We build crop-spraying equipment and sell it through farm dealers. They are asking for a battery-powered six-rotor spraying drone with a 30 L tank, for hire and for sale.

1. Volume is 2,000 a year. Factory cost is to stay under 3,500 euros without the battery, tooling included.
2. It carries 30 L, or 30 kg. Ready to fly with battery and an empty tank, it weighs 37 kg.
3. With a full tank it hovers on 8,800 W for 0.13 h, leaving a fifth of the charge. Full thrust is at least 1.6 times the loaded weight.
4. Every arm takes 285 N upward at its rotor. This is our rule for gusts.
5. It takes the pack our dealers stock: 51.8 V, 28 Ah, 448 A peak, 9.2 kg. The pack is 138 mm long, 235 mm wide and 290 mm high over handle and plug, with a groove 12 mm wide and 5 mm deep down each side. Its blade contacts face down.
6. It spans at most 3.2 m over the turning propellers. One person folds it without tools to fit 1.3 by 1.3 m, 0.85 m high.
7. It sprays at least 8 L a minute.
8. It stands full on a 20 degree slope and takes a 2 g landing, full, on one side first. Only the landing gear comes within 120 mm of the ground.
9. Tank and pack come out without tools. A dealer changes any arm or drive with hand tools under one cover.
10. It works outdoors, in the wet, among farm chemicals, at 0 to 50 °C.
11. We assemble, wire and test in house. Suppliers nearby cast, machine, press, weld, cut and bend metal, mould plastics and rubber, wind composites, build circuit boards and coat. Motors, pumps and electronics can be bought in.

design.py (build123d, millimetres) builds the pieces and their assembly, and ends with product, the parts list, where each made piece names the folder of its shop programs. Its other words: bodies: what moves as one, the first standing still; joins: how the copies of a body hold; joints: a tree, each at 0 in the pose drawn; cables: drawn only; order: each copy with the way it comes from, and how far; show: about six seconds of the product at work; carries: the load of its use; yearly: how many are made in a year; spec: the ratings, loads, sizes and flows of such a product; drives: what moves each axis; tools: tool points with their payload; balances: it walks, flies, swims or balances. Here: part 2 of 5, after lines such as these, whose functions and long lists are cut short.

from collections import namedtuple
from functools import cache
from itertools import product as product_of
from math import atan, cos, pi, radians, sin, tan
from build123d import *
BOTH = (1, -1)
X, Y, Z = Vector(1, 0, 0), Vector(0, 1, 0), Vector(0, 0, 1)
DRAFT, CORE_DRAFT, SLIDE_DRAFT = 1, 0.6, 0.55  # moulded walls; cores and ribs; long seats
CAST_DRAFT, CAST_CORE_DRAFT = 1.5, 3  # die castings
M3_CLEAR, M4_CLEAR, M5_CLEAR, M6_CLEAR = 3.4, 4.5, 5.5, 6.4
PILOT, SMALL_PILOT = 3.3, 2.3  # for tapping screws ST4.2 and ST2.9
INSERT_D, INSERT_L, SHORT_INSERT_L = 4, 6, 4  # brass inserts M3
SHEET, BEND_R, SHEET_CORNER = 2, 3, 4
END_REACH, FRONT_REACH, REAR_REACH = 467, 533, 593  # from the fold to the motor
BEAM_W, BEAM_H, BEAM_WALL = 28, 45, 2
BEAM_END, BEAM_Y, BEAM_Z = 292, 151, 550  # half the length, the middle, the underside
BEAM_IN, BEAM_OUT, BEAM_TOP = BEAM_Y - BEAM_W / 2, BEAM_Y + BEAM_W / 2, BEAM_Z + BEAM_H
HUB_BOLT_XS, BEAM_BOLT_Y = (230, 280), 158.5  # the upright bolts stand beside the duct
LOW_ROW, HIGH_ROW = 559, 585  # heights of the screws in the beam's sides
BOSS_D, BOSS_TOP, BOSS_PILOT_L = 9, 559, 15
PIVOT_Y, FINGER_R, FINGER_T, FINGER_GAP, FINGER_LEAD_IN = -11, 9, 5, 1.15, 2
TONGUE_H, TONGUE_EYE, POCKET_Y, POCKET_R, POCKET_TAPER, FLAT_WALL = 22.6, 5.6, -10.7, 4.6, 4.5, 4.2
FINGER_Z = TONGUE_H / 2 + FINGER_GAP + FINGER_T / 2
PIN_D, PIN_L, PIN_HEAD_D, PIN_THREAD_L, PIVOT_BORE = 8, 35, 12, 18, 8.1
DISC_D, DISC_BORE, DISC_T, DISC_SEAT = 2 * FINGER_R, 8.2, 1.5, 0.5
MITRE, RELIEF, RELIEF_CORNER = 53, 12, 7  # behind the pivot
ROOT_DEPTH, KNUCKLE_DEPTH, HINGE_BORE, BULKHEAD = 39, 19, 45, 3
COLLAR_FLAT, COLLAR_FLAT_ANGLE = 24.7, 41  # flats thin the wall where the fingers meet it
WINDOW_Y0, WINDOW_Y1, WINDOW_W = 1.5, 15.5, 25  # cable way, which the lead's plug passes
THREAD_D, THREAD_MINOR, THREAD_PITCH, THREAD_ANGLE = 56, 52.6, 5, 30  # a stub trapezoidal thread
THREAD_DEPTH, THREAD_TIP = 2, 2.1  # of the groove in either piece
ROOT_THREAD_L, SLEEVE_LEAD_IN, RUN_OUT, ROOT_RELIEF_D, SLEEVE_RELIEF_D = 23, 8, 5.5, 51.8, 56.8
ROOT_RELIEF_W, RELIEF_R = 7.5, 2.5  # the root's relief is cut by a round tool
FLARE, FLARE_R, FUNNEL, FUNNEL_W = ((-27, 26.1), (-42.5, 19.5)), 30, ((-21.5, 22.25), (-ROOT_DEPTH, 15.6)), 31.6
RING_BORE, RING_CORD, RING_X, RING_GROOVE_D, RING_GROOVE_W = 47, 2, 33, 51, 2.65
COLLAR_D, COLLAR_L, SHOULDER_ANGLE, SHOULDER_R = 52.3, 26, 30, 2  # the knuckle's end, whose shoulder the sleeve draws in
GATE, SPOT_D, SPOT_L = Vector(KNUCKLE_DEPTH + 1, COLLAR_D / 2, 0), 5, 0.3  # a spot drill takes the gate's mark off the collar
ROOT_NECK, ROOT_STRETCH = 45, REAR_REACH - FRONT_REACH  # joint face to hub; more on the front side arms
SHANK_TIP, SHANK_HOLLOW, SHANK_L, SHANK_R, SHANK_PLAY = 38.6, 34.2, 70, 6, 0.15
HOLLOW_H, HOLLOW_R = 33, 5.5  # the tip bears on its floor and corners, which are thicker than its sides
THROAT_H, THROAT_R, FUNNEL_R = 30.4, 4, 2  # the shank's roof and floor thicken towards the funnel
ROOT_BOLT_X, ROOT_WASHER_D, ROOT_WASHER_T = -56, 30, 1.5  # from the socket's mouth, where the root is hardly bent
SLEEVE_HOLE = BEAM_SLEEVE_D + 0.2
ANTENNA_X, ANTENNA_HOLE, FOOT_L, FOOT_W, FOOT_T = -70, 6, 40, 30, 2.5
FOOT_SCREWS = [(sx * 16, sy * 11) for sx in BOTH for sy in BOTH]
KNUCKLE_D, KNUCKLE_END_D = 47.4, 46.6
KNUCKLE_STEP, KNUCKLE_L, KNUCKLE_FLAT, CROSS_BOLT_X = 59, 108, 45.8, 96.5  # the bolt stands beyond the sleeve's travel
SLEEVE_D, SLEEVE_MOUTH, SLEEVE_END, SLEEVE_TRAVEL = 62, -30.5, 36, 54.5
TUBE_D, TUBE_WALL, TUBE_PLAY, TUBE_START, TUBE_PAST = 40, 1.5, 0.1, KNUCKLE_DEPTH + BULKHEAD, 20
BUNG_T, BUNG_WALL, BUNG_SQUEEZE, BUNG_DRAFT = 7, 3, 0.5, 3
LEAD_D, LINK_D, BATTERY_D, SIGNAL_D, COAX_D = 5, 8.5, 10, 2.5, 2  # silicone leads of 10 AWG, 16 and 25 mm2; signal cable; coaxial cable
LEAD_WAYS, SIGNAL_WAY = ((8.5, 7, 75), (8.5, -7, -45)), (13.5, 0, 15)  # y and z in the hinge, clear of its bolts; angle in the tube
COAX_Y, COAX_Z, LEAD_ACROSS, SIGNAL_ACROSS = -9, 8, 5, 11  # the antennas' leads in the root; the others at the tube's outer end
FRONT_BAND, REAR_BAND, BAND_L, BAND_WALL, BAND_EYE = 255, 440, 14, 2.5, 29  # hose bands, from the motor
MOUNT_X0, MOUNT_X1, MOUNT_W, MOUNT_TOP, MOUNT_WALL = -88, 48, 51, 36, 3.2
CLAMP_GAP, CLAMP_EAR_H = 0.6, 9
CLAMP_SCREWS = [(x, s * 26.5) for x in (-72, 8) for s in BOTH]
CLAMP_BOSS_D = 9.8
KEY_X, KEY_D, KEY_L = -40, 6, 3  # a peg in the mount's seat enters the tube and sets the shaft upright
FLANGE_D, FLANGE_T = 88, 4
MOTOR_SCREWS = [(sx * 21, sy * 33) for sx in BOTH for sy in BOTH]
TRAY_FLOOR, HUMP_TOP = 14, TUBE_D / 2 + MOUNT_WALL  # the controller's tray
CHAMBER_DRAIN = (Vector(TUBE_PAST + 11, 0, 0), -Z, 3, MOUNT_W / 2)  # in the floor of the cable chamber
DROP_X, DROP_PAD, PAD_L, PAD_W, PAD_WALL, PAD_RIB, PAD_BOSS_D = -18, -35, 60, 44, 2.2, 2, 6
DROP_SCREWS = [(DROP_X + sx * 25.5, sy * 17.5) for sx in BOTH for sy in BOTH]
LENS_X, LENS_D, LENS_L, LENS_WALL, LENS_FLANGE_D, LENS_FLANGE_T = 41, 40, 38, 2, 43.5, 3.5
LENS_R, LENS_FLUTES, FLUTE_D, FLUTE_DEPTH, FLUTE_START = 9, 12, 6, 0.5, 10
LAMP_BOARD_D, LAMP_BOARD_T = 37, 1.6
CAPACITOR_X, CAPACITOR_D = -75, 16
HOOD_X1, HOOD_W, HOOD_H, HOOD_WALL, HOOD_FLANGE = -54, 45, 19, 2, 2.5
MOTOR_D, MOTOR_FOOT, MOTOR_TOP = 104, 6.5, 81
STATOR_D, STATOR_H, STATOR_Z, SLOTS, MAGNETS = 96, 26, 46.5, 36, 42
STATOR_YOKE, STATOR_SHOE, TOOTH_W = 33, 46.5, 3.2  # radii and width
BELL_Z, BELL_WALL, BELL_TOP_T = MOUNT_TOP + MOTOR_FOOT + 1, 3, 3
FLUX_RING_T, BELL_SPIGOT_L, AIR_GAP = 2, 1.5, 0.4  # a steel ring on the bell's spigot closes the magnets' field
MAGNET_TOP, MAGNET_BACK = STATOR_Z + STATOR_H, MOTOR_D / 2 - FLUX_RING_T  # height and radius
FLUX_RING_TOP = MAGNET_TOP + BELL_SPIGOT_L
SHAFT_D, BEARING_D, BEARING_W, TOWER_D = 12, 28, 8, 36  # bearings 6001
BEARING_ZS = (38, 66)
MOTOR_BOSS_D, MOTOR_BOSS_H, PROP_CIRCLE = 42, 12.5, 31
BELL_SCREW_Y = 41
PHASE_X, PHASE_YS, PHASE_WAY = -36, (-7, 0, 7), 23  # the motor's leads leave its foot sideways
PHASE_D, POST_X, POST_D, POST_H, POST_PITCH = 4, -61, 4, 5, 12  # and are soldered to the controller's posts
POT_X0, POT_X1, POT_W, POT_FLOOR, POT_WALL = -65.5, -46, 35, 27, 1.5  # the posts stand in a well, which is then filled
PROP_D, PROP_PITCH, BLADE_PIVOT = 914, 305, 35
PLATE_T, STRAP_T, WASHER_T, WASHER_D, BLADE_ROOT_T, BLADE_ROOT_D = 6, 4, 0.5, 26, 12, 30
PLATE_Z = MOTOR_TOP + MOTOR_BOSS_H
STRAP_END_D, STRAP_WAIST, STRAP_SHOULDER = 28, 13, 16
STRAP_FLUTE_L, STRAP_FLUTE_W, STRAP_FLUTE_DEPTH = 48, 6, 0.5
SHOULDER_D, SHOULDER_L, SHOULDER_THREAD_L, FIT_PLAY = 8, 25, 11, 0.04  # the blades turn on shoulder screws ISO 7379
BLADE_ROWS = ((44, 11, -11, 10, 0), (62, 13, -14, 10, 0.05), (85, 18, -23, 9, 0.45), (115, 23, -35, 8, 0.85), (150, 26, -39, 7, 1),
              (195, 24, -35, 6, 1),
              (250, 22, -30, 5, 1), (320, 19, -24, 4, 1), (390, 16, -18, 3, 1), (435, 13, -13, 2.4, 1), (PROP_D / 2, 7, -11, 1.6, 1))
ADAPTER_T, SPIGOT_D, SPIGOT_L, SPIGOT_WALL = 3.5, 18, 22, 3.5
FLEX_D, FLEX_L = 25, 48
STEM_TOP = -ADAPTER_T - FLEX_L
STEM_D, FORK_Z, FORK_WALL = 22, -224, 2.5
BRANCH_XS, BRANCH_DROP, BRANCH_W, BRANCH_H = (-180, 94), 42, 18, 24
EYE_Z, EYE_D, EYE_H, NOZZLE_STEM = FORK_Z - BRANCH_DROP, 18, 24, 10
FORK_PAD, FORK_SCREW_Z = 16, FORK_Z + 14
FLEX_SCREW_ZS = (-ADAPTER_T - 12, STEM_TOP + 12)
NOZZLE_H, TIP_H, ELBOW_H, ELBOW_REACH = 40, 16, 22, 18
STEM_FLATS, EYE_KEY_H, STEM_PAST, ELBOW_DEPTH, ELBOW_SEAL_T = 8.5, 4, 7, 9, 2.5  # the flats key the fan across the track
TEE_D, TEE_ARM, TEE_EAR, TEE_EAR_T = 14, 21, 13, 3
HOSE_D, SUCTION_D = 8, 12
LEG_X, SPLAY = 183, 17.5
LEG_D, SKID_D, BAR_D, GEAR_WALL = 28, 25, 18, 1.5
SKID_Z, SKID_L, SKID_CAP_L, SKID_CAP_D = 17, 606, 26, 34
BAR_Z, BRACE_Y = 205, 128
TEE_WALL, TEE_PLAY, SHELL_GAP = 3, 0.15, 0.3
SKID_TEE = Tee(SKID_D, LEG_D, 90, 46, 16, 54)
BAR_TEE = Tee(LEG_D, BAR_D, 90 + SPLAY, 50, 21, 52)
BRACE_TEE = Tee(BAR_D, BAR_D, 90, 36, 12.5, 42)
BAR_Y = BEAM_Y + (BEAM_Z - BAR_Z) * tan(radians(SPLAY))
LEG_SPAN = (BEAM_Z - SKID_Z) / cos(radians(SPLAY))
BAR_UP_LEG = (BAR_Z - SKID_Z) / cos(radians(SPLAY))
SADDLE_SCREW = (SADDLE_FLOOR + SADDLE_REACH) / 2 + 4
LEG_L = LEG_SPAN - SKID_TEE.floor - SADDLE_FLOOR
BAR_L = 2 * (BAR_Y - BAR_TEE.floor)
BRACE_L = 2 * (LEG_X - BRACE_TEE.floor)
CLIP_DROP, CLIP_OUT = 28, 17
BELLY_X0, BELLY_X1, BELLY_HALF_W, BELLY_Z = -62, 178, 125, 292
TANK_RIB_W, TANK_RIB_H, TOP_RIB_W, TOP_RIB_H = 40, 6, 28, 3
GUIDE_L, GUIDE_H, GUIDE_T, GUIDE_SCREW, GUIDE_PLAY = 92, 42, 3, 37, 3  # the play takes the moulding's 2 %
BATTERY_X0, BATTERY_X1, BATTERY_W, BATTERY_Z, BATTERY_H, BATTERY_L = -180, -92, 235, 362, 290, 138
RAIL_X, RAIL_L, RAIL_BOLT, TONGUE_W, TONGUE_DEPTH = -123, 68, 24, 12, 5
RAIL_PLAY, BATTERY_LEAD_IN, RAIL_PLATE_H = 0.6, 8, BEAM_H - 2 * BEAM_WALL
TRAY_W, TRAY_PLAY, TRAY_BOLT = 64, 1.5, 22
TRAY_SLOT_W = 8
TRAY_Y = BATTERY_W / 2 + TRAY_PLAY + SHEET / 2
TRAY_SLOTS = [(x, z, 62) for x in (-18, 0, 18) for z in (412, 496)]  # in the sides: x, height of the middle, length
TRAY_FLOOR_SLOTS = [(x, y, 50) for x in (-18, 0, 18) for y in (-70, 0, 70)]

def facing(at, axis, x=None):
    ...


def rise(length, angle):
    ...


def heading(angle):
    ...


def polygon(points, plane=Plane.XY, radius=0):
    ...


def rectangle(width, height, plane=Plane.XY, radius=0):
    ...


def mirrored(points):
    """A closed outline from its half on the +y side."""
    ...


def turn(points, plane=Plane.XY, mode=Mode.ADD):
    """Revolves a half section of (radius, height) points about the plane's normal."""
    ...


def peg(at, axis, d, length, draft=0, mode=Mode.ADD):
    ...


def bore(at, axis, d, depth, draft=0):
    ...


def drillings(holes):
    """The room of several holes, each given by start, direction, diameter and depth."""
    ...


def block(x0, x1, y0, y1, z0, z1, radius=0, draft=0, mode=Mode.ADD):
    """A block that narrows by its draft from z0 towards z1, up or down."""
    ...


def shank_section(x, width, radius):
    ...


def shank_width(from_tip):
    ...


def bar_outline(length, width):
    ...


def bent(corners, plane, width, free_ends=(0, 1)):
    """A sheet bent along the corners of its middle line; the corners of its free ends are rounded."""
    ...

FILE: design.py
def make_battery_tray():
    top, floor = BEAM_Z - SHEET / 2, BATTERY_Z - SHEET / 2
    with BuildPart() as tray:
        add(bent([(-BEAM_OUT, top), (-TRAY_Y, top), (-TRAY_Y, floor), (TRAY_Y, floor), (TRAY_Y, top), (BEAM_OUT, top)], Plane.YZ, TRAY_W))
        with BuildSketch(Plane.XZ):
            for x, z, length in TRAY_SLOTS:
                with Locations((x, z)):
                    SlotOverall(length, TRAY_SLOT_W, rotation=90)
        extrude(amount=TRAY_Y + SHEET, both=True, mode=Mode.SUBTRACT)
        with BuildSketch(Plane.XY.offset(floor)):
            for x, y, length in TRAY_FLOOR_SLOTS:
                with Locations((x, y)):
                    SlotOverall(length, TRAY_SLOT_W, rotation=90)
        extrude(amount=SHEET, both=True, mode=Mode.SUBTRACT)
        with Locations((0, 0, BEAM_Z)), GridLocations(2 * TRAY_BOLT, 2 * BEAM_BOLT_Y, 2, 2):
            Hole(M5_CLEAR / 2, SHEET)
    return tray.part


def make_battery_rail():
    """A ribbed block with a tongue that runs in the battery's groove. Its back lies on the beam at z = 0, and y is up."""
    reach, rib = BEAM_IN - BATTERY_W / 2 - RAIL_PLAY, 2.6
    half, high = RAIL_L / 2, BEAM_H / 2 - 0.5
    with BuildPart() as rail:
        block(-half, half, -high, high, 0, reach, 3, DRAFT)
        for s in BOTH:
            for y0, y1 in ((-high + rib, 4), (4 + rib, high - rib)):
                block(s * (TONGUE_W / 2 - 0.5), s * 19, y0, y1, reach, GUIDE_T, 1, DRAFT, Mode.SUBTRACT)
                block(s * (19 + rib), s * (half - rib), y0, y1, reach, GUIDE_T, 1, DRAFT, Mode.SUBTRACT)
            bore((s * RAIL_BOLT / 2, LOW_ROW - BEAM_Z - BEAM_H / 2, 0), Z, M4_CLEAR, GUIDE_T)
        block(-TONGUE_W / 2 + 0.5, TONGUE_W / 2 - 0.5, -high + 1, high - 1, reach, reach + TONGUE_DEPTH, 3, 3)
        block(-TONGUE_W / 2 + 3.2, TONGUE_W / 2 - 3.2, -high + 4, high - 4, 0, reach + TONGUE_DEPTH - 3, 1, DRAFT, Mode.SUBTRACT)
    return rail.part


RAIL_PLATE_HOLES = [(s * RAIL_BOLT / 2, z - BEAM_Z - BEAM_H / 2) for z in (LOW_ROW, HIGH_ROW) for s in BOTH]


def make_rail_plate():
    """It lies on the beam's outer face, under the heads of the rail's bolts; y is up."""
    with BuildPart() as plate:
        extrude(rounded_polygon(bar_outline(RAIL_L, RAIL_PLATE_H)), SHEET)
        with Locations(*RAIL_PLATE_HOLES):
            Hole(M4_CLEAR / 2)
    return plate.part


def make_tank_guide():
    """A fork for the rib on the tank's side. Its back lies on the beam at z = 0, and y is up."""
    with BuildPart() as guide:
        block(-GUIDE_L / 2, GUIDE_L / 2, -GUIDE_H / 2, GUIDE_H / 2, 0, GUIDE_T, 4, DRAFT)
        for s in BOTH:
            x = TANK_RIB_W / 2 + TANK_RIB_H + 0.5
            lip = [(s * x, -GUIDE_H / 2 + 2), (s * (x + 3.5), -GUIDE_H / 2 + 2), (s * (x + 3.5), GUIDE_H / 2 - 2),
                   (s * (x + 2), GUIDE_H / 2 - 2), (s * x, GUIDE_H / 2 - 9)]
            extrude(polygon(lip, Plane.XY.offset(GUIDE_T)), BEAM_IN - BELLY_HALF_W - GUIDE_T - GUIDE_PLAY, taper=DRAFT)
            bore((s * GUIDE_SCREW, LOW_ROW - BEAM_Z - BEAM_H / 2, 0), Z, M4_CLEAR, GUIDE_T)
    return guide.part


# ---------------------------------------------------------------- folding arms

ALONG_X = facing((0, 0, 0), X, Z)


def fold_side(angle):
    """Square to the arm, at an angle from the way it folds."""
    return Vector(0, -cos(radians(angle)), sin(radians(angle)))


def hinge_relief(way):
    """What is cut from a hinge half on the `way` side of the joint face, so that it can fold and the pin's head can pass.
    Every arm folds sideways, so the thread is whole underneath, where thrust pulls the joint open."""
    edge, knee, head = -THREAD_D / 2 - 2, PIVOT_Y - RELIEF / tan(radians(MITRE)), PIN_HEAD_D / 2 + 0.4
    corner = (RELIEF, PIVOT_Y - 2.5)
    outline = [(-1, PIVOT_Y + head + 0.3), (head - 2, PIVOT_Y + head), corner, (RELIEF, knee), (rise(PIVOT_Y - edge, MITRE), edge), (-1, edge)]
    with BuildPart() as relief:
        extrude(polygon([(way * x, y) for x, y in outline]), THREAD_D, both=True)
        fillet(relief.edges().filter_by(Axis.Z).sort_by_distance((way * corner[0], corner[1], 0))[0], RELIEF_CORNER)
    return relief.part


def tongue_plan(y, r):
    """A round nose on a web that runs back to the root's bulkhead, and widens by its draft."""
    back = ROOT_DEPTH + BULKHEAD
    with BuildSketch() as plan:
        with Locations((0, y)):
            Circle(r)
        add(polygon([(-x, y + s * (r + rise(x, CORE_DRAFT))) for x, s in ((0, -1), (back, -1), (back, 1), (0, 1))]))
    return plan.sketch


def drafted_slab(way, z, thickness, depth, mode=Mode.INTERSECT, draft=CORE_DRAFT):
    """What lies between two levels, which part by their draft towards the bulkhead."""
    ends = ((-RELIEF, -1), (depth, -1), (depth, 1), (-RELIEF, 1))
    extrude(polygon([(way * x, z + s * (thickness / 2 + rise(x, draft))) for x, s in ends], Plane.XZ), THREAD_D, both=True, mode=mode)


def hinge_finger(side):
    """One of the knuckle's fingers. The ramp on its nose rides up the friction disc."""
    back, heel = KNUCKLE_DEPTH + 1, PIVOT_Y - FINGER_R - 0.2
    web = [(0, PIVOT_Y - FINGER_R), (RELIEF + 0.3, heel), (back, heel - (back - RELIEF - 0.3) / tan(radians(MITRE))),
           (back, WINDOW_Y0 - 0.5), (0, PIVOT_Y + FINGER_R)]
    with BuildPart() as finger:
        with BuildSketch():
            with Locations((0, PIVOT_Y)):
                Circle(FINGER_R)
            add(polygon(web))
        extrude(amount=THREAD_D, both=True)
        drafted_slab(1, side * FINGER_Z, FINGER_T, back)
        peg((-THREAD_D, 0, 0), X, COLLAR_D - 1.5, 2 * THREAD_D, mode=Mode.INTERSECT)
        split(bisect_by=facing((FINGER_LEAD_IN - FINGER_R, 0, side * (FINGER_Z - FINGER_T / 2)), (rise(1, 20), 0, side)))
    return finger.part


def tongue():
    """The root's tongue as a solid, with a half-round seat for a friction disc on each face."""
    with BuildPart() as body:
        extrude(tongue_plan(PIVOT_Y, FINGER_R), THREAD_D, both=True)
        drafted_slab(-1, 0, TONGUE_H + 2 * DISC_SEAT, ROOT_DEPTH + BULKHEAD)
        with BuildPart(mode=Mode.SUBTRACT):
            peg((0, PIVOT_Y, -TONGUE_H), Z, DISC_D + 0.6, 2 * TONGUE_H)
            drafted_slab(-1, 0, TONGUE_H, RELIEF, Mode.SUBTRACT)
    return body.part


def cable_window(way, depth, mode=Mode.SUBTRACT):
    window = rectangle(WINDOW_Y1 - WINDOW_Y0, WINDOW_W, facing((way * depth, (WINDOW_Y0 + WINDOW_Y1) / 2, 0), X * way, Y), 3)
    extrude(window, BULKHEAD, taper=DRAFT, mode=mode)


PIVOT_HOLE = (Vector(0, PIVOT_Y, PIN_L / 2), -Z, PIVOT_BORE, PIN_L)
BLOCK_W = shank_width(SHANK_L + ROOT_NECK + ROOT_STRETCH + ANTENNA_X)  # of the long root, between its antennas
ANTENNA_SEATS = [facing((ANTENNA_X, 0, s * BLOCK_W / 2), (-rise(1, CORE_DRAFT), 0, s), (1, 0, s * rise(1, CORE_DRAFT))) for s in BOTH]


def root_drillings(stretch):
    """Start, direction, diameter and depth. No hole weakens the shank at the socket's mouth, where it is bent most."""
    holes = [(Vector(ROOT_BOLT_X - ROOT_NECK - stretch, 0, BLOCK_W / 2), -Z, SLEEVE_HOLE, BLOCK_W), PIVOT_HOLE]
    for seat in ANTENNA_SEATS if stretch else ():
        holes += [(seat.from_local_coords(spot), -seat.z_dir, d, 6)
                  for spot, d in [((0, 0), ANTENNA_HOLE)] + [(spot, INSERT_D) for spot in FOOT_SCREWS]]
    return holes


def thread_groove(surface, way, middle):
    """The lock's groove, sunk into a diameter inward (way = -1) or outward. `middle` is its x where it crosses +z."""
    floor, over = surface / 2 + way * THREAD_DEPTH, surface / 2 - way * 0.2
    flare = THREAD_TIP / 2 + rise(THREAD_DEPTH + 0.2, THREAD_ANGLE / 2)
    with BuildLine() as path:
        Helix(THREAD_PITCH, THREAD_PITCH, surface / 2)
    with BuildPart() as coil:
        sweep(polygon([(floor, -THREAD_TIP / 2), (over, -flare), (over, flare), (floor, THREAD_TIP / 2)], Plane.XZ), path.line,
              is_frenet=True)
    return [ALONG_X.location * Pos(0, 0, middle + k * THREAD_PITCH) * coil.part for k in range(-5, 1)]


def shank_hollow(stretch):
    """The room that the mould's core leaves in shank and tongue."""
    tip, back = -ROOT_NECK - stretch - SHANK_L, ROOT_DEPTH + BULKHEAD
    with BuildPart() as room:
        extrude(tongue_plan(POCKET_Y, POCKET_R), THREAD_D, both=True)
        drafted_slab(-1, 0, TONGUE_H - 2 * TONGUE_EYE, back, draft=POCKET_TAPER)
        loft([rectangle(SHANK_HOLLOW, HOLLOW_H, Plane.YZ.offset(tip), HOLLOW_R),
              rectangle(FUNNEL_W, THROAT_H, Plane.YZ.offset(-back), THROAT_R)])
    return room.part


def circle_at(body, x, radius):
    """A round edge of a body that is turned about x."""
    return body.edges().filter_by(GeomType.CIRCLE).sort_by_distance((x, 0, radius))[0]

def root_width(stretch):
    return shank_width(SHANK_L + ROOT_NECK + stretch - ROOT_THREAD_L)


def root_flat(stretch, draft, inset=0):
    return facing((-ROOT_THREAD_L, inset - root_width(stretch) / 2, 0), (rise(1, draft), -1, 0))


def root_funnel(stretch):
    """The room in the barrel, with the cable way at its end."""
    with BuildPart() as room:
        turn([(0, 0), (HINGE_BORE / 2, 0), *[(radius, x) for x, radius in FUNNEL], (0, -ROOT_DEPTH)], ALONG_X)
        loft([shank_section(x, FUNNEL_W + 2 * rise(x + ROOT_DEPTH, SLIDE_DRAFT), FUNNEL_R) for x in (-ROOT_DEPTH, 0)])
        split(bisect_by=root_flat(stretch, -SLIDE_DRAFT, FLAT_WALL), keep=Keep.BOTTOM)
        cable_window(-1, ROOT_DEPTH, Mode.ADD)
    return room.part


def hinge_root(stretch, machined):
    """The side to which it folds is flat, so that the shank's wall runs straight on into the tongue. The thread's crests keep their draft."""
    tip, r, core = -ROOT_NECK - stretch - SHANK_L, THREAD_D / 2, ROOT_RELIEF_D / 2
    with BuildPart() as barrel:
        turn([(0, 0), (core, 0), (r - rise(ROOT_THREAD_L + core - r, SLIDE_DRAFT), core - r), (r, -ROOT_THREAD_L), (core + 0.4, -ROOT_THREAD_L),
              *[(radius, x) for x, radius in FLARE], (FLARE[1][1], -ROOT_NECK - 10), (0, -ROOT_NECK - 10)], ALONG_X)
        fillet(circle_at(barrel, *FLARE[1]), FLARE_R)
    sections = ((tip, SHANK_TIP - 1.2), (tip + 1, shank_width(1)), (-ROOT_THREAD_L, root_width(stretch)))
    with BuildPart() as root:
        loft([shank_section(x, across, SHANK_R) for x, across in sections], ruled=True)
        add(barrel.part)
        for coil in thread_groove(THREAD_D, -1, 0) if machined else ():
            add(coil, mode=Mode.SUBTRACT)
        add([root_funnel(stretch), hinge_relief(-1)], mode=Mode.SUBTRACT)
        add(tongue())
        for draft in (DRAFT, -CORE_DRAFT):
            split(bisect_by=root_flat(stretch, draft), keep=Keep.BOTTOM)
        add(shank_hollow(stretch), mode=Mode.SUBTRACT)
        if machined:
            groove = facing((-ROOT_THREAD_L - RUN_OUT / 2, 0, core + r / 2), Y, X)
            revolve(rectangle(ROOT_RELIEF_W, r, groove, RELIEF_R), Axis.X, mode=Mode.SUBTRACT)
            add(drillings(root_drillings(stretch)), mode=Mode.SUBTRACT)
    return root.part


def make_hinge_root(machined=True):
    return hinge_root(0, machined)


def make_long_hinge_root(machined=True):
    return hinge_root(ROOT_STRETCH, machined)


def shoulder(radius):
    """Where the cone of the knuckle's shoulder has this radius."""
    return radius, COLLAR_L + rise(COLLAR_D / 2 - radius, SHOULDER_ANGLE)


def make_knuckle(drilled=True):
    r, inner, seat = COLLAR_D / 2, HINGE_BORE / 2, (TUBE_D + TUBE_PLAY) / 2
    mouth = seat + rise(KNUCKLE_L - TUBE_START, SLIDE_DRAFT)
    with BuildPart() as knuckle:
        turn([(0, KNUCKLE_DEPTH), (inner - rise(KNUCKLE_DEPTH, CORE_DRAFT), KNUCKLE_DEPTH), (inner, 0), (r - 0.3, 0), (r, 0.3), shoulder(r),
              shoulder(KNUCKLE_D / 2), (KNUCKLE_D / 2, KNUCKLE_STEP),
              (KNUCKLE_END_D / 2, KNUCKLE_STEP + 2), (KNUCKLE_END_D / 2, KNUCKLE_L - 0.5), (KNUCKLE_END_D / 2 - 0.5, KNUCKLE_L),
              (mouth, KNUCKLE_L), (seat, TUBE_START), (0, TUBE_START)], ALONG_X)
        fillet(circle_at(knuckle, *shoulder(KNUCKLE_D / 2)[::-1]), SHOULDER_R)
        add(hinge_relief(1), mode=Mode.SUBTRACT)
        add([hinge_finger(s) for s in BOTH])
        cable_window(1, KNUCKLE_DEPTH)
        for s in BOTH:
            out = fold_side(s * COLLAR_FLAT_ANGLE)
            extrude(rectangle(2 * COLLAR_L - 5, TUBE_D, facing(out * COLLAR_FLAT, out, X)), 2, taper=-30, mode=Mode.SUBTRACT)
            bore((CROSS_BOLT_X, 0, s * KNUCKLE_FLAT / 2), Z * s, 12.5, 2, -30)
        bore((CROSS_BOLT_X, 0, -KNUCKLE_D), Z, SLEEVE_HOLE, 2 * KNUCKLE_D)
        if drilled:
            bore(*PIVOT_HOLE)
            turn([(0, 0), (SPOT_D / 2, 0), (SPOT_D / 2, SPOT_L), (0, SPOT_L + 0.3 * SPOT_D)], facing(GATE, -Y), Mode.SUBTRACT)
    return knuckle.part


def make_lock_sleeve(threaded=True):
    """A union nut: it screws onto the root and draws the knuckle's shoulder in, so that the joint faces press together."""
    r, outer, neck, minor = THREAD_D / 2, SLEEVE_D / 2, KNUCKLE_D / 2 + 0.15, THREAD_MINOR / 2
    start = SLEEVE_MOUTH + SLEEVE_LEAD_IN
    free = SLEEVE_RELIEF_D / 2
    inside = [shoulder(minor), (minor, RUN_OUT), (free, RUN_OUT), (free, 0), (minor, 0),
              (minor, start)] if threaded else [shoulder(minor - 0.55), (minor - 0.08, start)]
    play = THREAD_TIP + rise(2 * THREAD_DEPTH - r + minor, THREAD_ANGLE / 2) - THREAD_PITCH / 2
    with BuildPart() as sleeve:
        turn([(free + 0.2, SLEEVE_MOUTH + 1), (free + 0.7, SLEEVE_MOUTH), (outer + 0.7, SLEEVE_MOUTH), (outer + 0.1, COLLAR_L + 2),
              (neck + 3, SLEEVE_END), (neck, SLEEVE_END), shoulder(neck + 0.1), *inside, (free + 0.1, start)], ALONG_X)
        fillet(circle_at(sleeve, *shoulder(neck + 0.1)[::-1]), SHOULDER_R)
        if threaded:
            bore((RING_X - RING_GROOVE_W / 2, 0, 0), X, RING_GROOVE_D, RING_GROOVE_W)
        for coil in thread_groove(THREAD_MINOR, 1, play - 0.02 - THREAD_PITCH / 2) if threaded else ():
            add(coil, mode=Mode.SUBTRACT)
    return sleeve.part


def make_pivot_pin():  # a barrel bolt, tapped M6 from its end
    with BuildPart() as pin:
        add(screw(PIN_D - FIT_PLAY, PIN_L, PIN_HEAD_D, 3.3, 4, 2.6))
        bore((0, 0, -PIN_L), Z, 6, PIN_THREAD_L)
    return pin.part


def arm_tube(reach):
    with BuildPart() as tube:
        turn([(TUBE_D / 2 - TUBE_WALL, TUBE_START), (TUBE_D / 2, TUBE_START), (TUBE_D / 2, reach + TUBE_PAST),
              (TUBE_D / 2 - TUBE_WALL, reach + TUBE_PAST)], ALONG_X)
        for x, d in ((CROSS_BOLT_X, SLEEVE_HOLE), (reach + KEY_X, KEY_D)):
            bore((x, 0, -TUBE_D), Z, d, 2 * TUBE_D)
    return tube.part


def make_end_tube():
    return arm_tube(END_REACH)


def make_front_tube():
    return arm_tube(FRONT_REACH)


def make_rear_tube():
    return arm_tube(REAR_REACH)


def bung(outline, ways):  # the knife cut from its rim to each way is left out
    """A cup that is pushed in towards +z, with a collar that closes on each lead."""
    with BuildPart() as plug:
        extrude(outline, BUNG_T, taper=BUNG_DRAFT)
        extrude(offset(outline, -BUNG_WALL, mode=Mode.PRIVATE), BUNG_T - BUNG_WALL, taper=BUNG_DRAFT, mode=Mode.SUBTRACT)
        for x, y, d in ways:
            peg((x, y, 0), Z, d + BUNG_WALL, BUNG_T - BUNG_WALL, -BUNG_DRAFT)
            with Locations((x, y)):
                Hole(d / 2)
    return plug.part


def root_bung_outline():
    return rectangle(SHANK_HOLLOW + 2 * BUNG_SQUEEZE, HOLLOW_H + 2 * BUNG_SQUEEZE, radius=HOLLOW_R + BUNG_SQUEEZE)


def tube_bung_outline():
    with BuildSketch() as outline:
        Circle(TUBE_D / 2 - TUBE_WALL + BUNG_SQUEEZE)
    return outline.sketch


ROOT_WAYS = [(y, z, LEAD_D) for y, z, _ in LEAD_WAYS] + [(*SIGNAL_WAY[:2], SIGNAL_D)]


def make_root_bung():
    return bung(root_bung_outline(), ROOT_WAYS)


def make_long_root_bung():
    return bung(root_bung_outline(), ROOT_WAYS + [(COAX_Y, s * COAX_Z, COAX_D) for s in BOTH])


def make_tube_bung():
    return bung(tube_bung_outline(), [(s * LEAD_ACROSS, 0, LEAD_D) for s in BOTH] + [(SIGNAL_ACROSS, 0, SIGNAL_D)])


def make_hose_band():
    """An elastic band round the arm, along z, with an eye for the hose at +x."""
    with BuildPart() as band:
        peg((0, 0, 0), Z, TUBE_D + 2 * BAND_WALL, BAND_L, DRAFT)
        peg((BAND_EYE, 0, 0), Z, HOSE_D + 2 * BAND_WALL + 1, BAND_L, DRAFT)
        block(TUBE_D / 2, BAND_EYE, -2.5, 2.5, 0, BAND_L, draft=DRAFT)
        bore((0, 0, 0), Z, TUBE_D - 1.2, BAND_L, -CORE_DRAFT)
        bore((BAND_EYE, 0, 0), Z, HOSE_D + 1.5, BAND_L, -CORE_DRAFT)
    return band.part


# ---------------------------------------------------------------- drives


def mount_bore():
    """What both halves of the mount leave free: the tube's seat, the cable chamber and the groove for the lens."""
    r, groove = TUBE_D / 2, LENS_FLANGE_D / 2 + 0.2
    with BuildPart() as room:
        turn([(0, MOUNT_X0 - 1), (r, MOUNT_X0 - 1), (r, TUBE_PAST + 0.2), (r - 2, TUBE_PAST + 1), (r - 2, LENS_X - 0.05),
              (groove, LENS_X + 0.2), (groove, LENS_X + LENS_FLANGE_T - 0.2),
              (LENS_D / 2 + 0.1, LENS_X + LENS_FLANGE_T + 0.05), (LENS_D / 2 + 0.1, MOUNT_X1 + 1), (0, MOUNT_X1 + 1)], ALONG_X)
    return room.part


def mount_taps():
    """Start, direction, thread and depth of the mount's tapped holes."""
    return [((x, y, CLAMP_GAP), Z, 4, 10) for x, y in CLAMP_SCREWS] + [((x, y, MOUNT_TOP), -Z, 3, 7) for x, y in CLAMP_SCREWS[:2]]


def tapped(at, way, d, depth):
    """A blind thread at its major diameter, with the tap drill's hole beyond it."""
    pitch = {3: 0.5, 4: 0.7}[d]
    core, end = (d - pitch) / 2, depth + 3 * pitch
    turn([(0, 0), (d / 2, 0), (d / 2, depth), (core, depth), (core, end), (0, end + 0.6 * core)], facing(at, way), Mode.SUBTRACT)


def mount_tray():
    """The room in which the controller is potted, over the hump of the tube's seat."""
    half = MOUNT_W / 2 - MOUNT_WALL
    with BuildPart() as tray:
        block(MOUNT_X0 + MOUNT_WALL, LENS_X - 1, -half, half, MOUNT_TOP, TRAY_FLOOR, 4, CAST_CORE_DRAFT)
        peg((MOUNT_X0, 0, 0), X, 2 * HUMP_TOP - 0.6, MOUNT_X1 - MOUNT_X0, mode=Mode.SUBTRACT)
        block(MOUNT_X0, TUBE_PAST, -10, 10, TRAY_FLOOR, HUMP_TOP, draft=CAST_CORE_DRAFT, mode=Mode.SUBTRACT)
        block(TUBE_PAST + 3, LENS_X - 3, -14, 14, MOUNT_TOP, CLAMP_GAP + 8, 3, CAST_CORE_DRAFT)
    return tray.part


def make_motor_mount(drilled=True):
    with BuildPart() as mount:
        block(MOUNT_X0, MOUNT_X1, -MOUNT_W / 2, MOUNT_W / 2, MOUNT_TOP, CLAMP_GAP, 4, CAST_DRAFT)
        peg((0, 0, MOUNT_TOP), -Z, FLANGE_D, FLANGE_T, 2 * CAST_CORE_DRAFT)
        for x, y in CLAMP_SCREWS:
            peg((x, y, MOUNT_TOP), -Z, CLAMP_BOSS_D, MOUNT_TOP - CLAMP_GAP, CAST_DRAFT)
        add(mount_tray(), mode=Mode.SUBTRACT)
        add(mount_bore(), mode=Mode.SUBTRACT)
        peg((KEY_X, 0, TUBE_D / 2 + 0.2), -Z, KEY_D - FIT_PLAY, KEY_L, CAST_DRAFT)
        if drilled:
            with Locations(*[(x, y, MOUNT_TOP) for x, y in MOTOR_SCREWS]):
                Hole(M4_CLEAR / 2, FLANGE_T)
            for hole in mount_taps():
                tapped(*hole)
    return mount.part


def clamp_pockets():
    """The rooms between the cooling ribs of the pad under the clamp."""
    lean = rise(-DROP_PAD, CAST_DRAFT)
    half_l, half_w = PAD_L / 2 - lean - PAD_WALL, PAD_W / 2 - lean - PAD_WALL
    with BuildPart() as pockets:
        cell = (2 * half_l - 2 * PAD_RIB) / 3
        for k in (-1, 0, 1):
            x = DROP_X + k * (cell + PAD_RIB)
            block(x - cell / 2, x + cell / 2, -half_w, half_w, DROP_PAD, -CLAMP_EAR_H, 3, CAST_CORE_DRAFT)
        for x, y in DROP_SCREWS:
            peg((x, y, DROP_PAD), Z, PAD_BOSS_D, -DROP_PAD, -CAST_CORE_DRAFT, Mode.SUBTRACT)
        peg((MOUNT_X0, 0, 0), X, 2 * HUMP_TOP, MOUNT_X1 - MOUNT_X0, mode=Mode.SUBTRACT)
    return pockets.part


def make_mount_clamp(drilled=True):
    lean = rise(MOUNT_TOP - CLAMP_GAP, CAST_DRAFT)
    with BuildPart() as clamp:
        outer = MOUNT_W / 2 - lean
        turn([(0, MOUNT_X0 + lean), (outer - 1, MOUNT_X0 + lean + 1), (outer - 1, LENS_X - 6), (outer, LENS_X - 2),
              (outer, MOUNT_X1 - lean - 1), (0, MOUNT_X1 - lean)], ALONG_X)
        split(bisect_by=Plane.XY.offset(-CLAMP_GAP), keep=Keep.BOTTOM)
        for x, y in CLAMP_SCREWS[::2]:
            block(x - 5, x + 5, -y - 5, y + 5, -CLAMP_GAP, -CLAMP_EAR_H, 3, CAST_DRAFT)
        block(DROP_X - PAD_L / 2, DROP_X + PAD_L / 2, -PAD_W / 2, PAD_W / 2, -CLAMP_GAP, DROP_PAD, 4.5, CAST_DRAFT)
        add(clamp_pockets(), mode=Mode.SUBTRACT)
        add(mount_bore(), mode=Mode.SUBTRACT)
        if drilled:
            with Locations(*[(x, y, 0) for x, y in CLAMP_SCREWS]):
                Hole(M4_CLEAR / 2, CLAMP_EAR_H)
            for hole in clamp_taps():
                tapped(*hole)
            bore(*CHAMBER_DRAIN)
    return clamp.part


def clamp_taps():
    return [((x, y, DROP_PAD), Z, 3, 6) for x, y in DROP_SCREWS]


def hood_body(inset=0):
    with BuildPart() as body:
        block(MOUNT_X0 + inset, HOOD_X1 - inset, inset - HOOD_W / 2, HOOD_W / 2 - inset, 0, HOOD_H - inset, 5 - inset, 3)
        fillet(body.edges().group_by(Axis.Z)[-1], 3.5 - inset)
    return body.part


def make_capacitor_cover():
    x, y = CLAMP_SCREWS[0]
    with BuildPart() as hood:
        add(hood_body())
        block(MOUNT_X0, HOOD_X1, -MOUNT_W / 2, MOUNT_W / 2, 0, HOOD_FLANGE, 4, 3)
        block(x - 5, x + 5, -y - 5, y + 5, 0, HOOD_FLANGE, 4.5, 3)
        add(hood_body(HOOD_WALL), mode=Mode.SUBTRACT)
        with Locations((x, y, HOOD_FLANGE), (x, -y, HOOD_FLANGE)):
            Hole(M3_CLEAR / 2, HOOD_FLANGE)
    return hood.part


def make_lens():
    """A cup along z, with a flange for the mount's groove and a step for the lamp board."""
    r, step = LENS_D / 2, LAMP_BOARD_D / 2 + 0.15
    with BuildPart() as lens:
        peg((0, 0, 0), Z, LENS_D, LENS_L, DRAFT)
        fillet(lens.edges().group_by(Axis.Z)[-1], LENS_R)
        turn([(0, 0), (r - 2, 0), (LENS_FLANGE_D / 2, 0.25), (LENS_FLANGE_D / 2 - 0.1, LENS_FLANGE_T - 0.25), (r - 0.5, LENS_FLANGE_T),
              (0, LENS_FLANGE_T)])
        for k in range(LENS_FLUTES):
            out = heading(360 * k / LENS_FLUTES)
            bore(out * (r - rise(FLUTE_START, DRAFT) + FLUTE_D / 2 - FLUTE_DEPTH) + Z * FLUTE_START, Z, FLUTE_D, LENS_L, -DRAFT)
        for s in BOTH:  # keys that lie in the slit between mount and clamp
            block(s * r, s * (LENS_FLANGE_D / 2 + 2), 0.05 - CLAMP_GAP, CLAMP_GAP - 0.05, 0.25, LENS_FLANGE_T - 0.5)
        with BuildPart(mode=Mode.SUBTRACT) as room:
            peg((0, 0, -1), Z, LENS_D - 2 * LENS_WALL - 0.6, LENS_L - LENS_WALL + 1, DRAFT)
            fillet(room.edges().group_by(Axis.Z)[-1], LENS_R - LENS_WALL)
        bore((0, 0, -1), Z, 2 * step + 0.2, LAMP_BOARD_T + 1.4, DRAFT)
    return lens.part


def make_lamp_board():
    with BuildPart() as board:
        peg((0, 0, 0), Z, LAMP_BOARD_D, LAMP_BOARD_T)
    return board.part


def make_speed_controller():
    half = MOUNT_W / 2 - MOUNT_WALL - 2
    with BuildPart() as unit:
        block(MOUNT_X0 + 5, LENS_X - 3, -half, half, HUMP_TOP, MOUNT_TOP - 3, 4)
        for s in BOTH:
            peg((CAPACITOR_X, s * (CAPACITOR_D / 2 + 0.5), HUMP_TOP), Z, CAPACITOR_D, 27)
        block(POT_X0 - POT_WALL, POT_X1 + POT_WALL, -POT_W / 2 - POT_WALL, POT_W / 2 + POT_WALL, POT_FLOOR, MOUNT_TOP - 0.2, 2 + POT_WALL)
        add(phase_well(), mode=Mode.SUBTRACT)
    return unit.part


# Each phase lead: from its post up out of the well, and in through the motor's foot
PHASE_LEADS = [[Vector(POST_X + POST_D / 2, k * POST_PITCH, POT_FLOOR + POST_H / 2), Vector(PHASE_X - 9, y, MOUNT_TOP + 4),
                Vector(PHASE_X, y, STATOR_Z - 3)] for k, y in enumerate(PHASE_YS, -1)]


def phase_well():
    with BuildPart() as well:
        block(POT_X0, POT_X1, -POT_W / 2, POT_W / 2, POT_FLOOR, MOUNT_TOP - 0.2, 2)
        for k in (-1, 0, 1):
            peg((POST_X, k * POST_PITCH, POT_FLOOR), Z, POST_D, POST_H, mode=Mode.SUBTRACT)
    return well.part


def make_phase_potting():
    with BuildPart() as potting:
        add(phase_well())
        for start, bend, _ in PHASE_LEADS:
            bore(start, bend - start, PHASE_D, (bend - start).length)
    return potting.part


def make_motor_base():
    foot = MOUNT_TOP + MOTOR_FOOT
    with BuildPart() as base:
        turn([(0, MOUNT_TOP), (FLANGE_D / 2, MOUNT_TOP), (MOTOR_D / 2 - 1, foot - 2), (MOTOR_D / 2 - 1, foot), (TOWER_D / 2 + 2, foot),
              (TOWER_D / 2 + 2, STATOR_Z), (TOWER_D / 2, STATOR_Z),
              (TOWER_D / 2, BEARING_ZS[1] + BEARING_W), (0, BEARING_ZS[1] + BEARING_W)])
        bore((0, 0, MOUNT_TOP), Z, BEARING_D - 4, MOTOR_TOP)
        bore((0, 0, MOUNT_TOP), Z, BEARING_D, BEARING_ZS[0] + BEARING_W - MOUNT_TOP)
        bore((0, 0, BEARING_ZS[1]), Z, BEARING_D, BEARING_W)
        with Locations(*[(x, y, foot) for x, y in MOTOR_SCREWS]):
            Hole(2, MOTOR_FOOT)
        block(-MOTOR_D / 2, PHASE_X + 3, -PHASE_WAY / 2, PHASE_WAY / 2, MOUNT_TOP, foot, mode=Mode.SUBTRACT)
    return base.part


@cache
def make_motor_stator():
    with BuildPart() as stator:
        with BuildSketch(Plane.XY.offset(STATOR_Z)):
            Circle(STATOR_D / 2)
            with PolarLocations(STATOR_YOKE, SLOTS, start_angle=180 / SLOTS):
                deep, wide = STATOR_SHOE - STATOR_YOKE, lambda r: pi * r / SLOTS - TOOTH_W / 2
                Polygon(*mirrored([(deep + 2, 0.8), (deep, 0.8), (deep, wide(STATOR_SHOE)), (0, wide(STATOR_YOKE))]), align=None,
                        mode=Mode.SUBTRACT)
            Circle(TOWER_D / 2, mode=Mode.SUBTRACT)
            with PolarLocations((TOWER_D / 2 + STATOR_YOKE) / 2 - 0.5, 12):
                Circle(4, mode=Mode.SUBTRACT)
        extrude(amount=STATOR_H)
    return stator.part


def make_motor_winding():
    head = 3
    with BuildPart() as winding:
        turn([(STATOR_YOKE + 0.5, STATOR_Z - head), (STATOR_SHOE - 0.5, STATOR_Z - head), (STATOR_SHOE - 0.5, STATOR_Z + STATOR_H + head),
              (STATOR_YOKE + 0.5, STATOR_Z + STATOR_H + head)])
        chamfer(winding.edges().filter_by(GeomType.CIRCLE), 1.5)
        add(make_motor_stator(), mode=Mode.SUBTRACT)
    return winding.part


def make_motor_bearing():
    with BuildPart() as bearing:
        a, b, w = SHAFT_D / 2 + 0.02, BEARING_D / 2, BEARING_W
        turn([(a, 0), (a + 2.5, 0), (a + 2.5, 0.5), (b - 2, 0.5), (b - 2, 0), (b, 0), (b, w), (b - 2, w), (b - 2, w - 0.5),
              (a + 2.5, w - 0.5), (a + 2.5, w), (a, w)])
    return bearing.part


def make_motor_bell():
    r, under = MOTOR_D / 2, MOTOR_TOP - BELL_TOP_T
    with BuildPart() as bell:
        turn([(r - BELL_WALL, MAGNET_TOP), (MAGNET_BACK, MAGNET_TOP), (MAGNET_BACK, FLUX_RING_TOP), (r, FLUX_RING_TOP),
              (r, MOTOR_TOP - 2), (r - 2, MOTOR_TOP), (MOTOR_BOSS_D / 2, MOTOR_TOP),
              (MOTOR_BOSS_D / 2, PLATE_Z), (SHAFT_D / 2, PLATE_Z),
              (SHAFT_D / 2, under - 4), (SHAFT_D / 2 + 2.5, under - 4), (SHAFT_D / 2 + 2.5, under), (r - BELL_WALL, under)])
        with Locations((0, 0, under - 2)), PolarLocations(r, 18):  # cooling slots
            Box(3 * BELL_WALL, 11, 2.4, mode=Mode.SUBTRACT)
        with Locations((0, 0, PLATE_Z)), PolarLocations(PROP_CIRCLE / 2, 4, start_angle=45):
            Hole(2, MOTOR_BOSS_H + 1)
        with Locations(*[(0, s * BELL_SCREW_Y, MOTOR_TOP) for s in BOTH]):
            Hole(2, BELL_TOP_T)
    return bell.part


def make_motor_flux_ring():
    with BuildPart() as ring:
        turn([(MAGNET_BACK, BELL_Z), (MOTOR_D / 2, BELL_Z), (MOTOR_D / 2, FLUX_RING_TOP), (MAGNET_BACK, FLUX_RING_TOP)])
    return ring.part


def make_motor_magnets():
    with BuildPart() as ring:
        with BuildSketch(Plane.XY.offset(STATOR_Z)):
            Circle(MAGNET_BACK)
            Circle(STATOR_D / 2 + AIR_GAP, mode=Mode.SUBTRACT)
            with PolarLocations(MAGNET_BACK - 0.5, MAGNETS):
                Rectangle(4, 1.2, align=(Align.MAX, Align.CENTER), mode=Mode.SUBTRACT)
        extrude(amount=STATOR_H)
    return ring.part


def make_motor_shaft():
    with BuildPart() as shaft:
        r, pilot, top = SHAFT_D / 2, (SHAFT_D - FIT_PLAY) / 2, PLATE_Z + PLATE_T - 1
        turn([(0, BEARING_ZS[0] - 1.5), (r + 2, BEARING_ZS[0] - 1.5), (r + 2, BEARING_ZS[0] - 0.05), (r, BEARING_ZS[0] - 0.05),
              (r, PLATE_Z), (pilot, PLATE_Z), (pilot, top - 0.6), (pilot - 0.6, top), (0, top)])
    return shaft.part


def rounded_polygon(corners):
    """A sketch through (x, y, radius) corners."""
    with BuildSketch() as outline:
        Polygon(*[(x, y) for x, y, _ in corners], align=None)
        for x, y, radius in corners:
            fillet(outline.vertices().sort_by_distance((x, y, 0))[0], radius)
    return outline.sketch


def plate_outline():
    """Corners of the blade plate with their radii."""
    end, r = BLADE_PIVOT + BLADE_ROOT_D / 2, BLADE_ROOT_D / 2
    half = [(end, r - 3, r - 1), (0, MOTOR_BOSS_D / 2 + 3, 40), (-end, r - 3, r - 1)]
    return half + [(-x, -y, k) for x, y, k in half]


PLATE_SCREWS = [heading(45 + 90 * k) * PROP_CIRCLE / 2 for k in range(4)]


def make_blade_plate():
    with BuildPart() as plate:
        extrude(rounded_polygon(plate_outline()), PLATE_T)
        Hole(SHAFT_D / 2)
        with Locations(*PLATE_SCREWS):
            Hole(M4_CLEAR / 2)
        with PolarLocations(BLADE_PIVOT, 2):
            Hole(SHOULDER_D / 2)
    return plate.part


def strap_outline():
    """Corners of the strap with their radii."""
    end, r = BLADE_PIVOT + STRAP_END_D / 2, STRAP_END_D / 2
    quarter = [(end, r, r - 1), (STRAP_SHOULDER + 10, r, 6), (STRAP_SHOULDER, STRAP_WAIST / 2, 6)]
    half = quarter + [(-x, y, k) for x, y, k in reversed(quarter)]
    return half + [(-x, -y, k) for x, y, k in half]


def make_blade_strap():
    with BuildPart() as strap:
        extrude(rounded_polygon(strap_outline()), STRAP_T)
        with BuildSketch(Plane.XY.offset(STRAP_T)):
            SlotOverall(STRAP_FLUTE_L, STRAP_FLUTE_W)
        extrude(amount=-STRAP_FLUTE_DEPTH, mode=Mode.SUBTRACT)
        with PolarLocations(BLADE_PIVOT, 2):
            Hole(SHOULDER_D / 2)
    return strap.part


def make_blade_bolt():  # ISO 7379, with the origin under the head
    with BuildPart() as bolt:
        add(screw(6, SHOULDER_L + SHOULDER_THREAD_L, 13, 5.5, 4))
        peg((0, 0, 0), -Z, SHOULDER_D - FIT_PLAY, SHOULDER_L)
    return bolt.part


def aerofoil(radius, lead, trail, thickness, share):
    """A cambered section across the blade, set at its pitch angle; it fills out to an oval at the root."""
    angle = share * atan(PROP_PITCH / (2 * pi * radius))
    chord = (lead - trail) / cos(angle)
    points = []
    for k in range(12):
        t = 2 * pi * k / 12
        back = (1 - cos(t)) / 2
        u = lead / cos(angle) - chord * back
        v = thickness / 2 * sin(t) * (1 + share * (0.45 - 1.05 * back)) + share * 0.16 * chord * back * (1 - back)
        points.append((radius - BLADE_PIVOT, u * cos(angle) - v * sin(angle), u * sin(angle) + v * cos(angle)))
    return Face(Wire([Edge.make_spline([Vector(p) for p in points], periodic=True, parameters=list(range(13)))]))


@cache
def make_ccw_blade():
    """The origin is on the pivot, and the leading edge is at +y."""
    with BuildPart() as blade:
        loft([aerofoil(*row) for row in BLADE_ROWS])
        peg((0, 0, -BLADE_ROOT_T / 2), Z, BLADE_ROOT_D, BLADE_ROOT_T)
        Hole(SHOULDER_D / 2)
    return blade.part


def make_cw_blade():
    with BuildPart() as blade:
        add(make_ccw_blade())
        mirror(about=Plane.XZ, mode=Mode.REPLACE)
    return blade.part

# ---------------------------------------------------------------- nozzle drops


def make_drop_adapter(drilled=True):
    x, y = DROP_SCREWS[0][0] - DROP_X, DROP_SCREWS[0][1]
    with BuildPart() as adapter:
        block(-PAD_L / 2, PAD_L / 2, -PAD_W / 2, PAD_W / 2, 0, -ADAPTER_T, 5, 2)
        peg((0, 0, -ADAPTER_T), -Z, SPIGOT_D + 0.4, SPIGOT_L, CORE_DRAFT)
        bore((0, 0, 0), -Z, SPIGOT_D - 2 * SPIGOT_WALL, SPIGOT_L + ADAPTER_T, CORE_DRAFT)
        with GridLocations(2 * x, 2 * y, 2, 2):
            Hole(M3_CLEAR / 2, ADAPTER_T)
        if drilled:
            bore((0, -SPIGOT_D, FLEX_SCREW_ZS[0]), Y, SMALL_PILOT, 2 * SPIGOT_D)
    return adapter.part


def make_drop_root():
    """The silicone sleeve that lets the drop swing aside when it meets a branch."""
    with BuildPart() as sleeve:
        turn([(SPIGOT_D / 2, -ADAPTER_T), (FLEX_D / 2, -ADAPTER_T), (FLEX_D / 2, STEM_TOP), (SPIGOT_D / 2, STEM_TOP)])
        for z in FLEX_SCREW_ZS:
            bore((0, -FLEX_D, z), Y, 3, 2 * FLEX_D)
    return sleeve.part


def fork_parting():
    """The fork's lower edge seen from the side, as (x, z) points."""
    (inner, outer), flat = BRANCH_XS, EYE_D / 2 + 1
    return [(inner - 40, EYE_Z), (inner + flat, EYE_Z), (-FORK_PAD, FORK_Z), (FORK_PAD, FORK_Z), (outer - flat, EYE_Z), (outer + 40, EYE_Z)]


def branch(end, inset=0):
    """One branch as a solid with a round back, reaching down past the fork's lower edge."""
    def section(x, bottom, high):
        half, top = BRANCH_W / 2 - inset, bottom + high - inset
        with BuildSketch(Plane.YZ.offset(x)) as shape:
            Polygon((-half - 0.6, top - 40), (half + 0.6, top - 40), (half - 0.6, top), (0.6 - half, top), align=None)
            fillet(shape.vertices().group_by(Axis.Y)[-1], half - 2.5)
        return shape.sketch
    with BuildPart() as body:
        loft([section(0, FORK_Z, BRANCH_H + 4), section(end, EYE_Z, BRANCH_H - 6)])
        if inset:
            inward = -1 if end > 0 else 1
            split(bisect_by=facing((end + inward * (EYE_D / 2 + inset / 2 + 0.2), 0, EYE_Z), (inward, 0, -rise(1, DRAFT))))
    return body.part


def fork_room():
    """The hollow of the stem, and the channels under the branches."""
    with BuildPart() as room:
        foot = STEM_D + 2 * rise(STEM_TOP - FORK_Z, CORE_DRAFT) - 2 * FORK_WALL
        peg((0, 0, FORK_Z - 10), Z, foot, STEM_TOP - FORK_Z + 7, CORE_DRAFT)
        peg((0, 0, STEM_TOP - 4), Z, SPIGOT_D - 2 * SPIGOT_WALL, SPIGOT_L + 4, CORE_DRAFT)
        for end in BRANCH_XS:
            add(branch(end, FORK_WALL))
    return room.part


def eye_bore(end):
    """A hole that narrows at its top to two flats, for those of the nozzle's stem."""
    half, top = STEM_FLATS / 2 + 0.15, EYE_Z + EYE_H
    with BuildPart() as room:
        peg((end, 0, EYE_Z), Z, NOZZLE_STEM + 1.4, EYE_H, CORE_DRAFT)
        for s in BOTH:
            block(end - EYE_D, end + EYE_D, s * half, s * EYE_D, top, top - EYE_KEY_H, draft=CORE_DRAFT, mode=Mode.SUBTRACT)
    return room.part


def make_drop_fork(drilled=True):
    with BuildPart() as fork:
        peg((0, 0, STEM_TOP), -Z, STEM_D, STEM_TOP - FORK_Z, -CORE_DRAFT)
        peg((0, 0, STEM_TOP), Z, SPIGOT_D + 0.4, SPIGOT_L, CORE_DRAFT)
        block(-4, 4, -FORK_PAD, FORK_PAD, FORK_Z, FORK_SCREW_Z + 7, 1, CORE_DRAFT)  # pads for the hose tee
        for end in BRANCH_XS:
            add(branch(end))
        add(fork_room(), mode=Mode.SUBTRACT)
        for end in BRANCH_XS:
            peg((end, 0, EYE_Z), Z, EYE_D + 1.5, EYE_H, DRAFT)
            add(eye_bore(end), mode=Mode.SUBTRACT)
        edge = fork_parting()
        extrude(polygon(edge + [(edge[-1][0], EYE_Z - 50), (edge[0][0], EYE_Z - 50)], Plane.XZ), FORK_PAD + 5, both=True,
                mode=Mode.SUBTRACT)
        if drilled:
            add(drillings(fork_drillings()), mode=Mode.SUBTRACT)
    return fork.part


def fork_drillings():
    return [((0, -half, z), Y, d, 2 * half)
            for half, z, d in ((SPIGOT_D / 2 + 0.5, FLEX_SCREW_ZS[1], SMALL_PILOT), (FORK_PAD, FORK_SCREW_Z, PILOT))]


def make_nozzle_body():
    """The shoulder lies at z = 0; the anti-drip valve stands out towards +x."""
    with BuildPart() as nozzle:
        peg((0, 0, 0), Z, NOZZLE_STEM, EYE_H + STEM_PAST)
        block(-NOZZLE_STEM, NOZZLE_STEM, -STEM_FLATS / 2, STEM_FLATS / 2, 0, EYE_H + STEM_PAST, mode=Mode.INTERSECT)
        with BuildSketch():
            RegularPolygon(8, 6, major_radius=False)
        extrude(amount=-6)
        turn([(0, -6), (6, -6), (6, -12), (9, -14), (9, -28), (12.5, -30), (12.5, -NOZZLE_H), (0, -NOZZLE_H)])
        valve = facing((0, 0, -21), X)
        turn([(0, 0), (8, 0), (8, 15), (13, 17), (13, 31), (10, 34), (0, 34)], valve)
        bore((0, 0, -NOZZLE_H), Z, 5, NOZZLE_H + EYE_H + STEM_PAST)
    return nozzle.part


def make_nozzle_tip():
    with BuildPart() as tip:
        turn([(0, 0), (11.5, 0), (11.5, -9), (8, -TIP_H + 3), (4, -TIP_H + 3), (3, -TIP_H), (0, -TIP_H)])
        block(-3, 3, -16, 16, -1, -9, 1.5)
        bore((0, 0, 0), -Z, 5, TIP_H - 4)
        bore((0, 0, 0), -Z, 1.2, TIP_H)
        block(-4, 4, -0.5, 0.5, -TIP_H, -TIP_H + 1.5, mode=Mode.SUBTRACT)  # the flat fan's slit lies along the arm, across the track
    return tip.part


def make_hose_elbow():
    with BuildPart() as elbow:
        peg((0, 0, 0), Z, TEE_D + 1, ELBOW_H)
        fillet(elbow.edges().group_by(Axis.Z)[-1], 4)
        peg((0, 0, ELBOW_H - 7), X, TEE_D - 1, ELBOW_REACH)
        bore((0, 0, 0), Z, NOZZLE_STEM, ELBOW_DEPTH)
        bore((0, 0, 0), Z, 5, ELBOW_H - 4)
        bore((0, 0, ELBOW_H - 7), X, 4.5, ELBOW_REACH)
        bore((ELBOW_REACH, 0, ELBOW_H - 7), -X, HOSE_D, 8)
    return elbow.part


def make_hose_tee():
    """The run lies along x and the branch points to +z; the ear's back lies at -y."""
    with BuildPart() as tee:
        peg((-TEE_ARM, 0, 0), X, TEE_D, 2 * TEE_ARM)
        peg((0, 0, 0), Z, TEE_D - 0.4, TEE_ARM)
        block(-5, 5, -TEE_D / 2 - 0.2, TEE_EAR_T - TEE_D / 2 - 0.2, 0, -TEE_EAR - 5)
        bore((0, -TEE_D, -TEE_EAR), Y, M4_CLEAR, TEE_D)
        for way in (X, -X, Z):
            bore((0, 0, 0), way, 5, TEE_ARM)
            bore(way * TEE_ARM, -way, HOSE_D, 10)
    return tee.part


def make_tee_collet():
    with BuildPart() as collet:
        turn([(HOSE_D / 2, 0), (TEE_D / 2, 0), (TEE_D / 2, 3), (HOSE_D / 2, 3)])
    return collet.part


def make_hose_clip():
    """A P-clip: its ear lies on y = 0 round the bolt, and its ring hangs below."""
    with BuildPart() as clip:
        with BuildSketch(Plane.YZ):
            Polygon((0, 6), (0, -11), (CLIP_OUT - 2, 3 - CLIP_DROP), (CLIP_OUT, 6 - CLIP_DROP), (TEE_EAR_T, -9), (TEE_EAR_T, 6),
                    align=None)
            with Locations((CLIP_OUT, -CLIP_DROP)):
                Circle(HOSE_D / 2 + 3)
                Circle(HOSE_D / 2 + 0.8, mode=Mode.SUBTRACT)
        extrude(amount=5, both=True)
        bore((0, 0, 0), Y, M4_CLEAR, TEE_EAR_T)
    return clip.part


# ---------------------------------------------------------------- landing gear


def gear_tube(d, length, holes):
    """A tube along z from 0, drilled across for its screws; each hole is a height, a direction and a diameter."""
    with BuildPart() as tube:
        peg((0, 0, 0), Z, d, length)
        Hole(d / 2 - GEAR_WALL)
        for z, way, size in holes:
            bore(way * d + Z * z, -way, size, 2 * d)
    return tube.part


def branch_screw(tee):
    return (tee.floor + tee.reach) / 2 + 3


LEG_HOLES = [(z - SKID_TEE.floor, way, d)
             for z, way, d in ((branch_screw(SKID_TEE), Y, PILOT), (BAR_UP_LEG, X, M4_CLEAR), (LEG_SPAN - SADDLE_SCREW, X, PILOT))]
SKID_HOLES = [(SKID_L / 2 + s * LEG_X, Y, PILOT) for s in BOTH]
BAR_HOLES = [(BAR_L / 2 + s * (BAR_Y - branch_screw(BAR_TEE)), X, M4_CLEAR) for s in BOTH] + [(BAR_L / 2 + BRACE_Y, Y, PILOT)]
BRACE_HOLES = [(BRACE_L / 2 + s * (LEG_X - branch_screw(BRACE_TEE)), Y, PILOT) for s in BOTH]


def make_leg():
    return gear_tube(LEG_D, LEG_L, LEG_HOLES)


def make_skid():
    return gear_tube(SKID_D, SKID_L, SKID_HOLES)


def make_crossbar():
    return gear_tube(BAR_D, BAR_L, BAR_HOLES)


def make_brace():
    return gear_tube(BAR_D, BRACE_L, BRACE_HOLES)


def screw_pad(d):
    """How far the pad of a locating screw stands from the axis of its tube."""
    return d / 2 + TEE_WALL + 0.8


def tee_screws(tee):
    """Seats of a tee's two locating screws."""
    return [Vector(0, 0, screw_pad(tee.run)), heading(tee.angle) * branch_screw(tee) + Z * screw_pad(tee.branch)]


def tee_body(tee):
    """The run lies along x, and the branch in the xy plane."""
    run_d, branch_d = tee.run + 2 * TEE_WALL + 0.6, tee.branch + 2 * TEE_WALL + 0.6
    with BuildPart() as body:
        peg((-tee.length / 2, 0, 0), X, run_d, tee.length)
        start = min(run_d, branch_d) / 2 - 1.5
        turn([(0, 0), (start, 0), (branch_d / 2, tee.floor), (branch_d / 2, tee.reach), (0, tee.reach)],
             facing((0, 0, 0), heading(tee.angle), Z))
        for seat in tee_screws(tee):
            peg(seat, -Z, BOSS_D, TEE_WALL + 1, -10)
        for seat in tee_screws(tee):
            bore(seat, -Z, M4_CLEAR, TEE_WALL + 3)
    return body.part


def tee_cores(tee):
    """The rooms of a one-piece tee: the two halves of the run, and the branch's socket with its stop."""
    cores = []
    for s in BOTH:
        with BuildPart() as run:
            peg((0, 0, 0), X * s, tee.run + TEE_PLAY, tee.length / 2, -CORE_DRAFT)
        cores.append((run.part, X * s))
    with BuildPart() as socket:
        peg(Y * tee.floor, Y, tee.branch + TEE_PLAY, tee.reach - tee.floor, -CORE_DRAFT)
        peg(Y * tee.floor, -Y, min(tee.run, tee.branch) - 2, tee.floor, 2 * DRAFT)
    return cores + [(socket.part, Y)]


def tube_tee(tee):
    with BuildPart() as body:
        add(tee_body(tee))
        for core, _ in tee_cores(tee):
            add(core, mode=Mode.SUBTRACT)
    return body.part


def make_skid_tee():
    return tube_tee(SKID_TEE)


def shell_seats():
    """The room of leg and crossbar between the two shells that join them."""
    return drillings([((-BAR_TEE.length, 0, 0), X, LEG_D, 2 * BAR_TEE.length),
                      ((0, 0, 0), heading(BAR_TEE.angle), BAR_D, 2 * BAR_TEE.reach)])


def make_crossbar_shell():  # a slanted tee in two halves
    with BuildPart() as shell:
        add(tee_body(BAR_TEE))
        split(bisect_by=Plane.XY.offset(SHELL_GAP))
        add(shell_seats(), mode=Mode.SUBTRACT)
    return shell.part


def make_crossbar_back_shell():
    with BuildPart() as shell:
        add(make_crossbar_shell())
        mirror(about=Plane.XY, mode=Mode.REPLACE)
    return shell.part


def make_brace_tee():
    return tube_tee(BRACE_TEE)
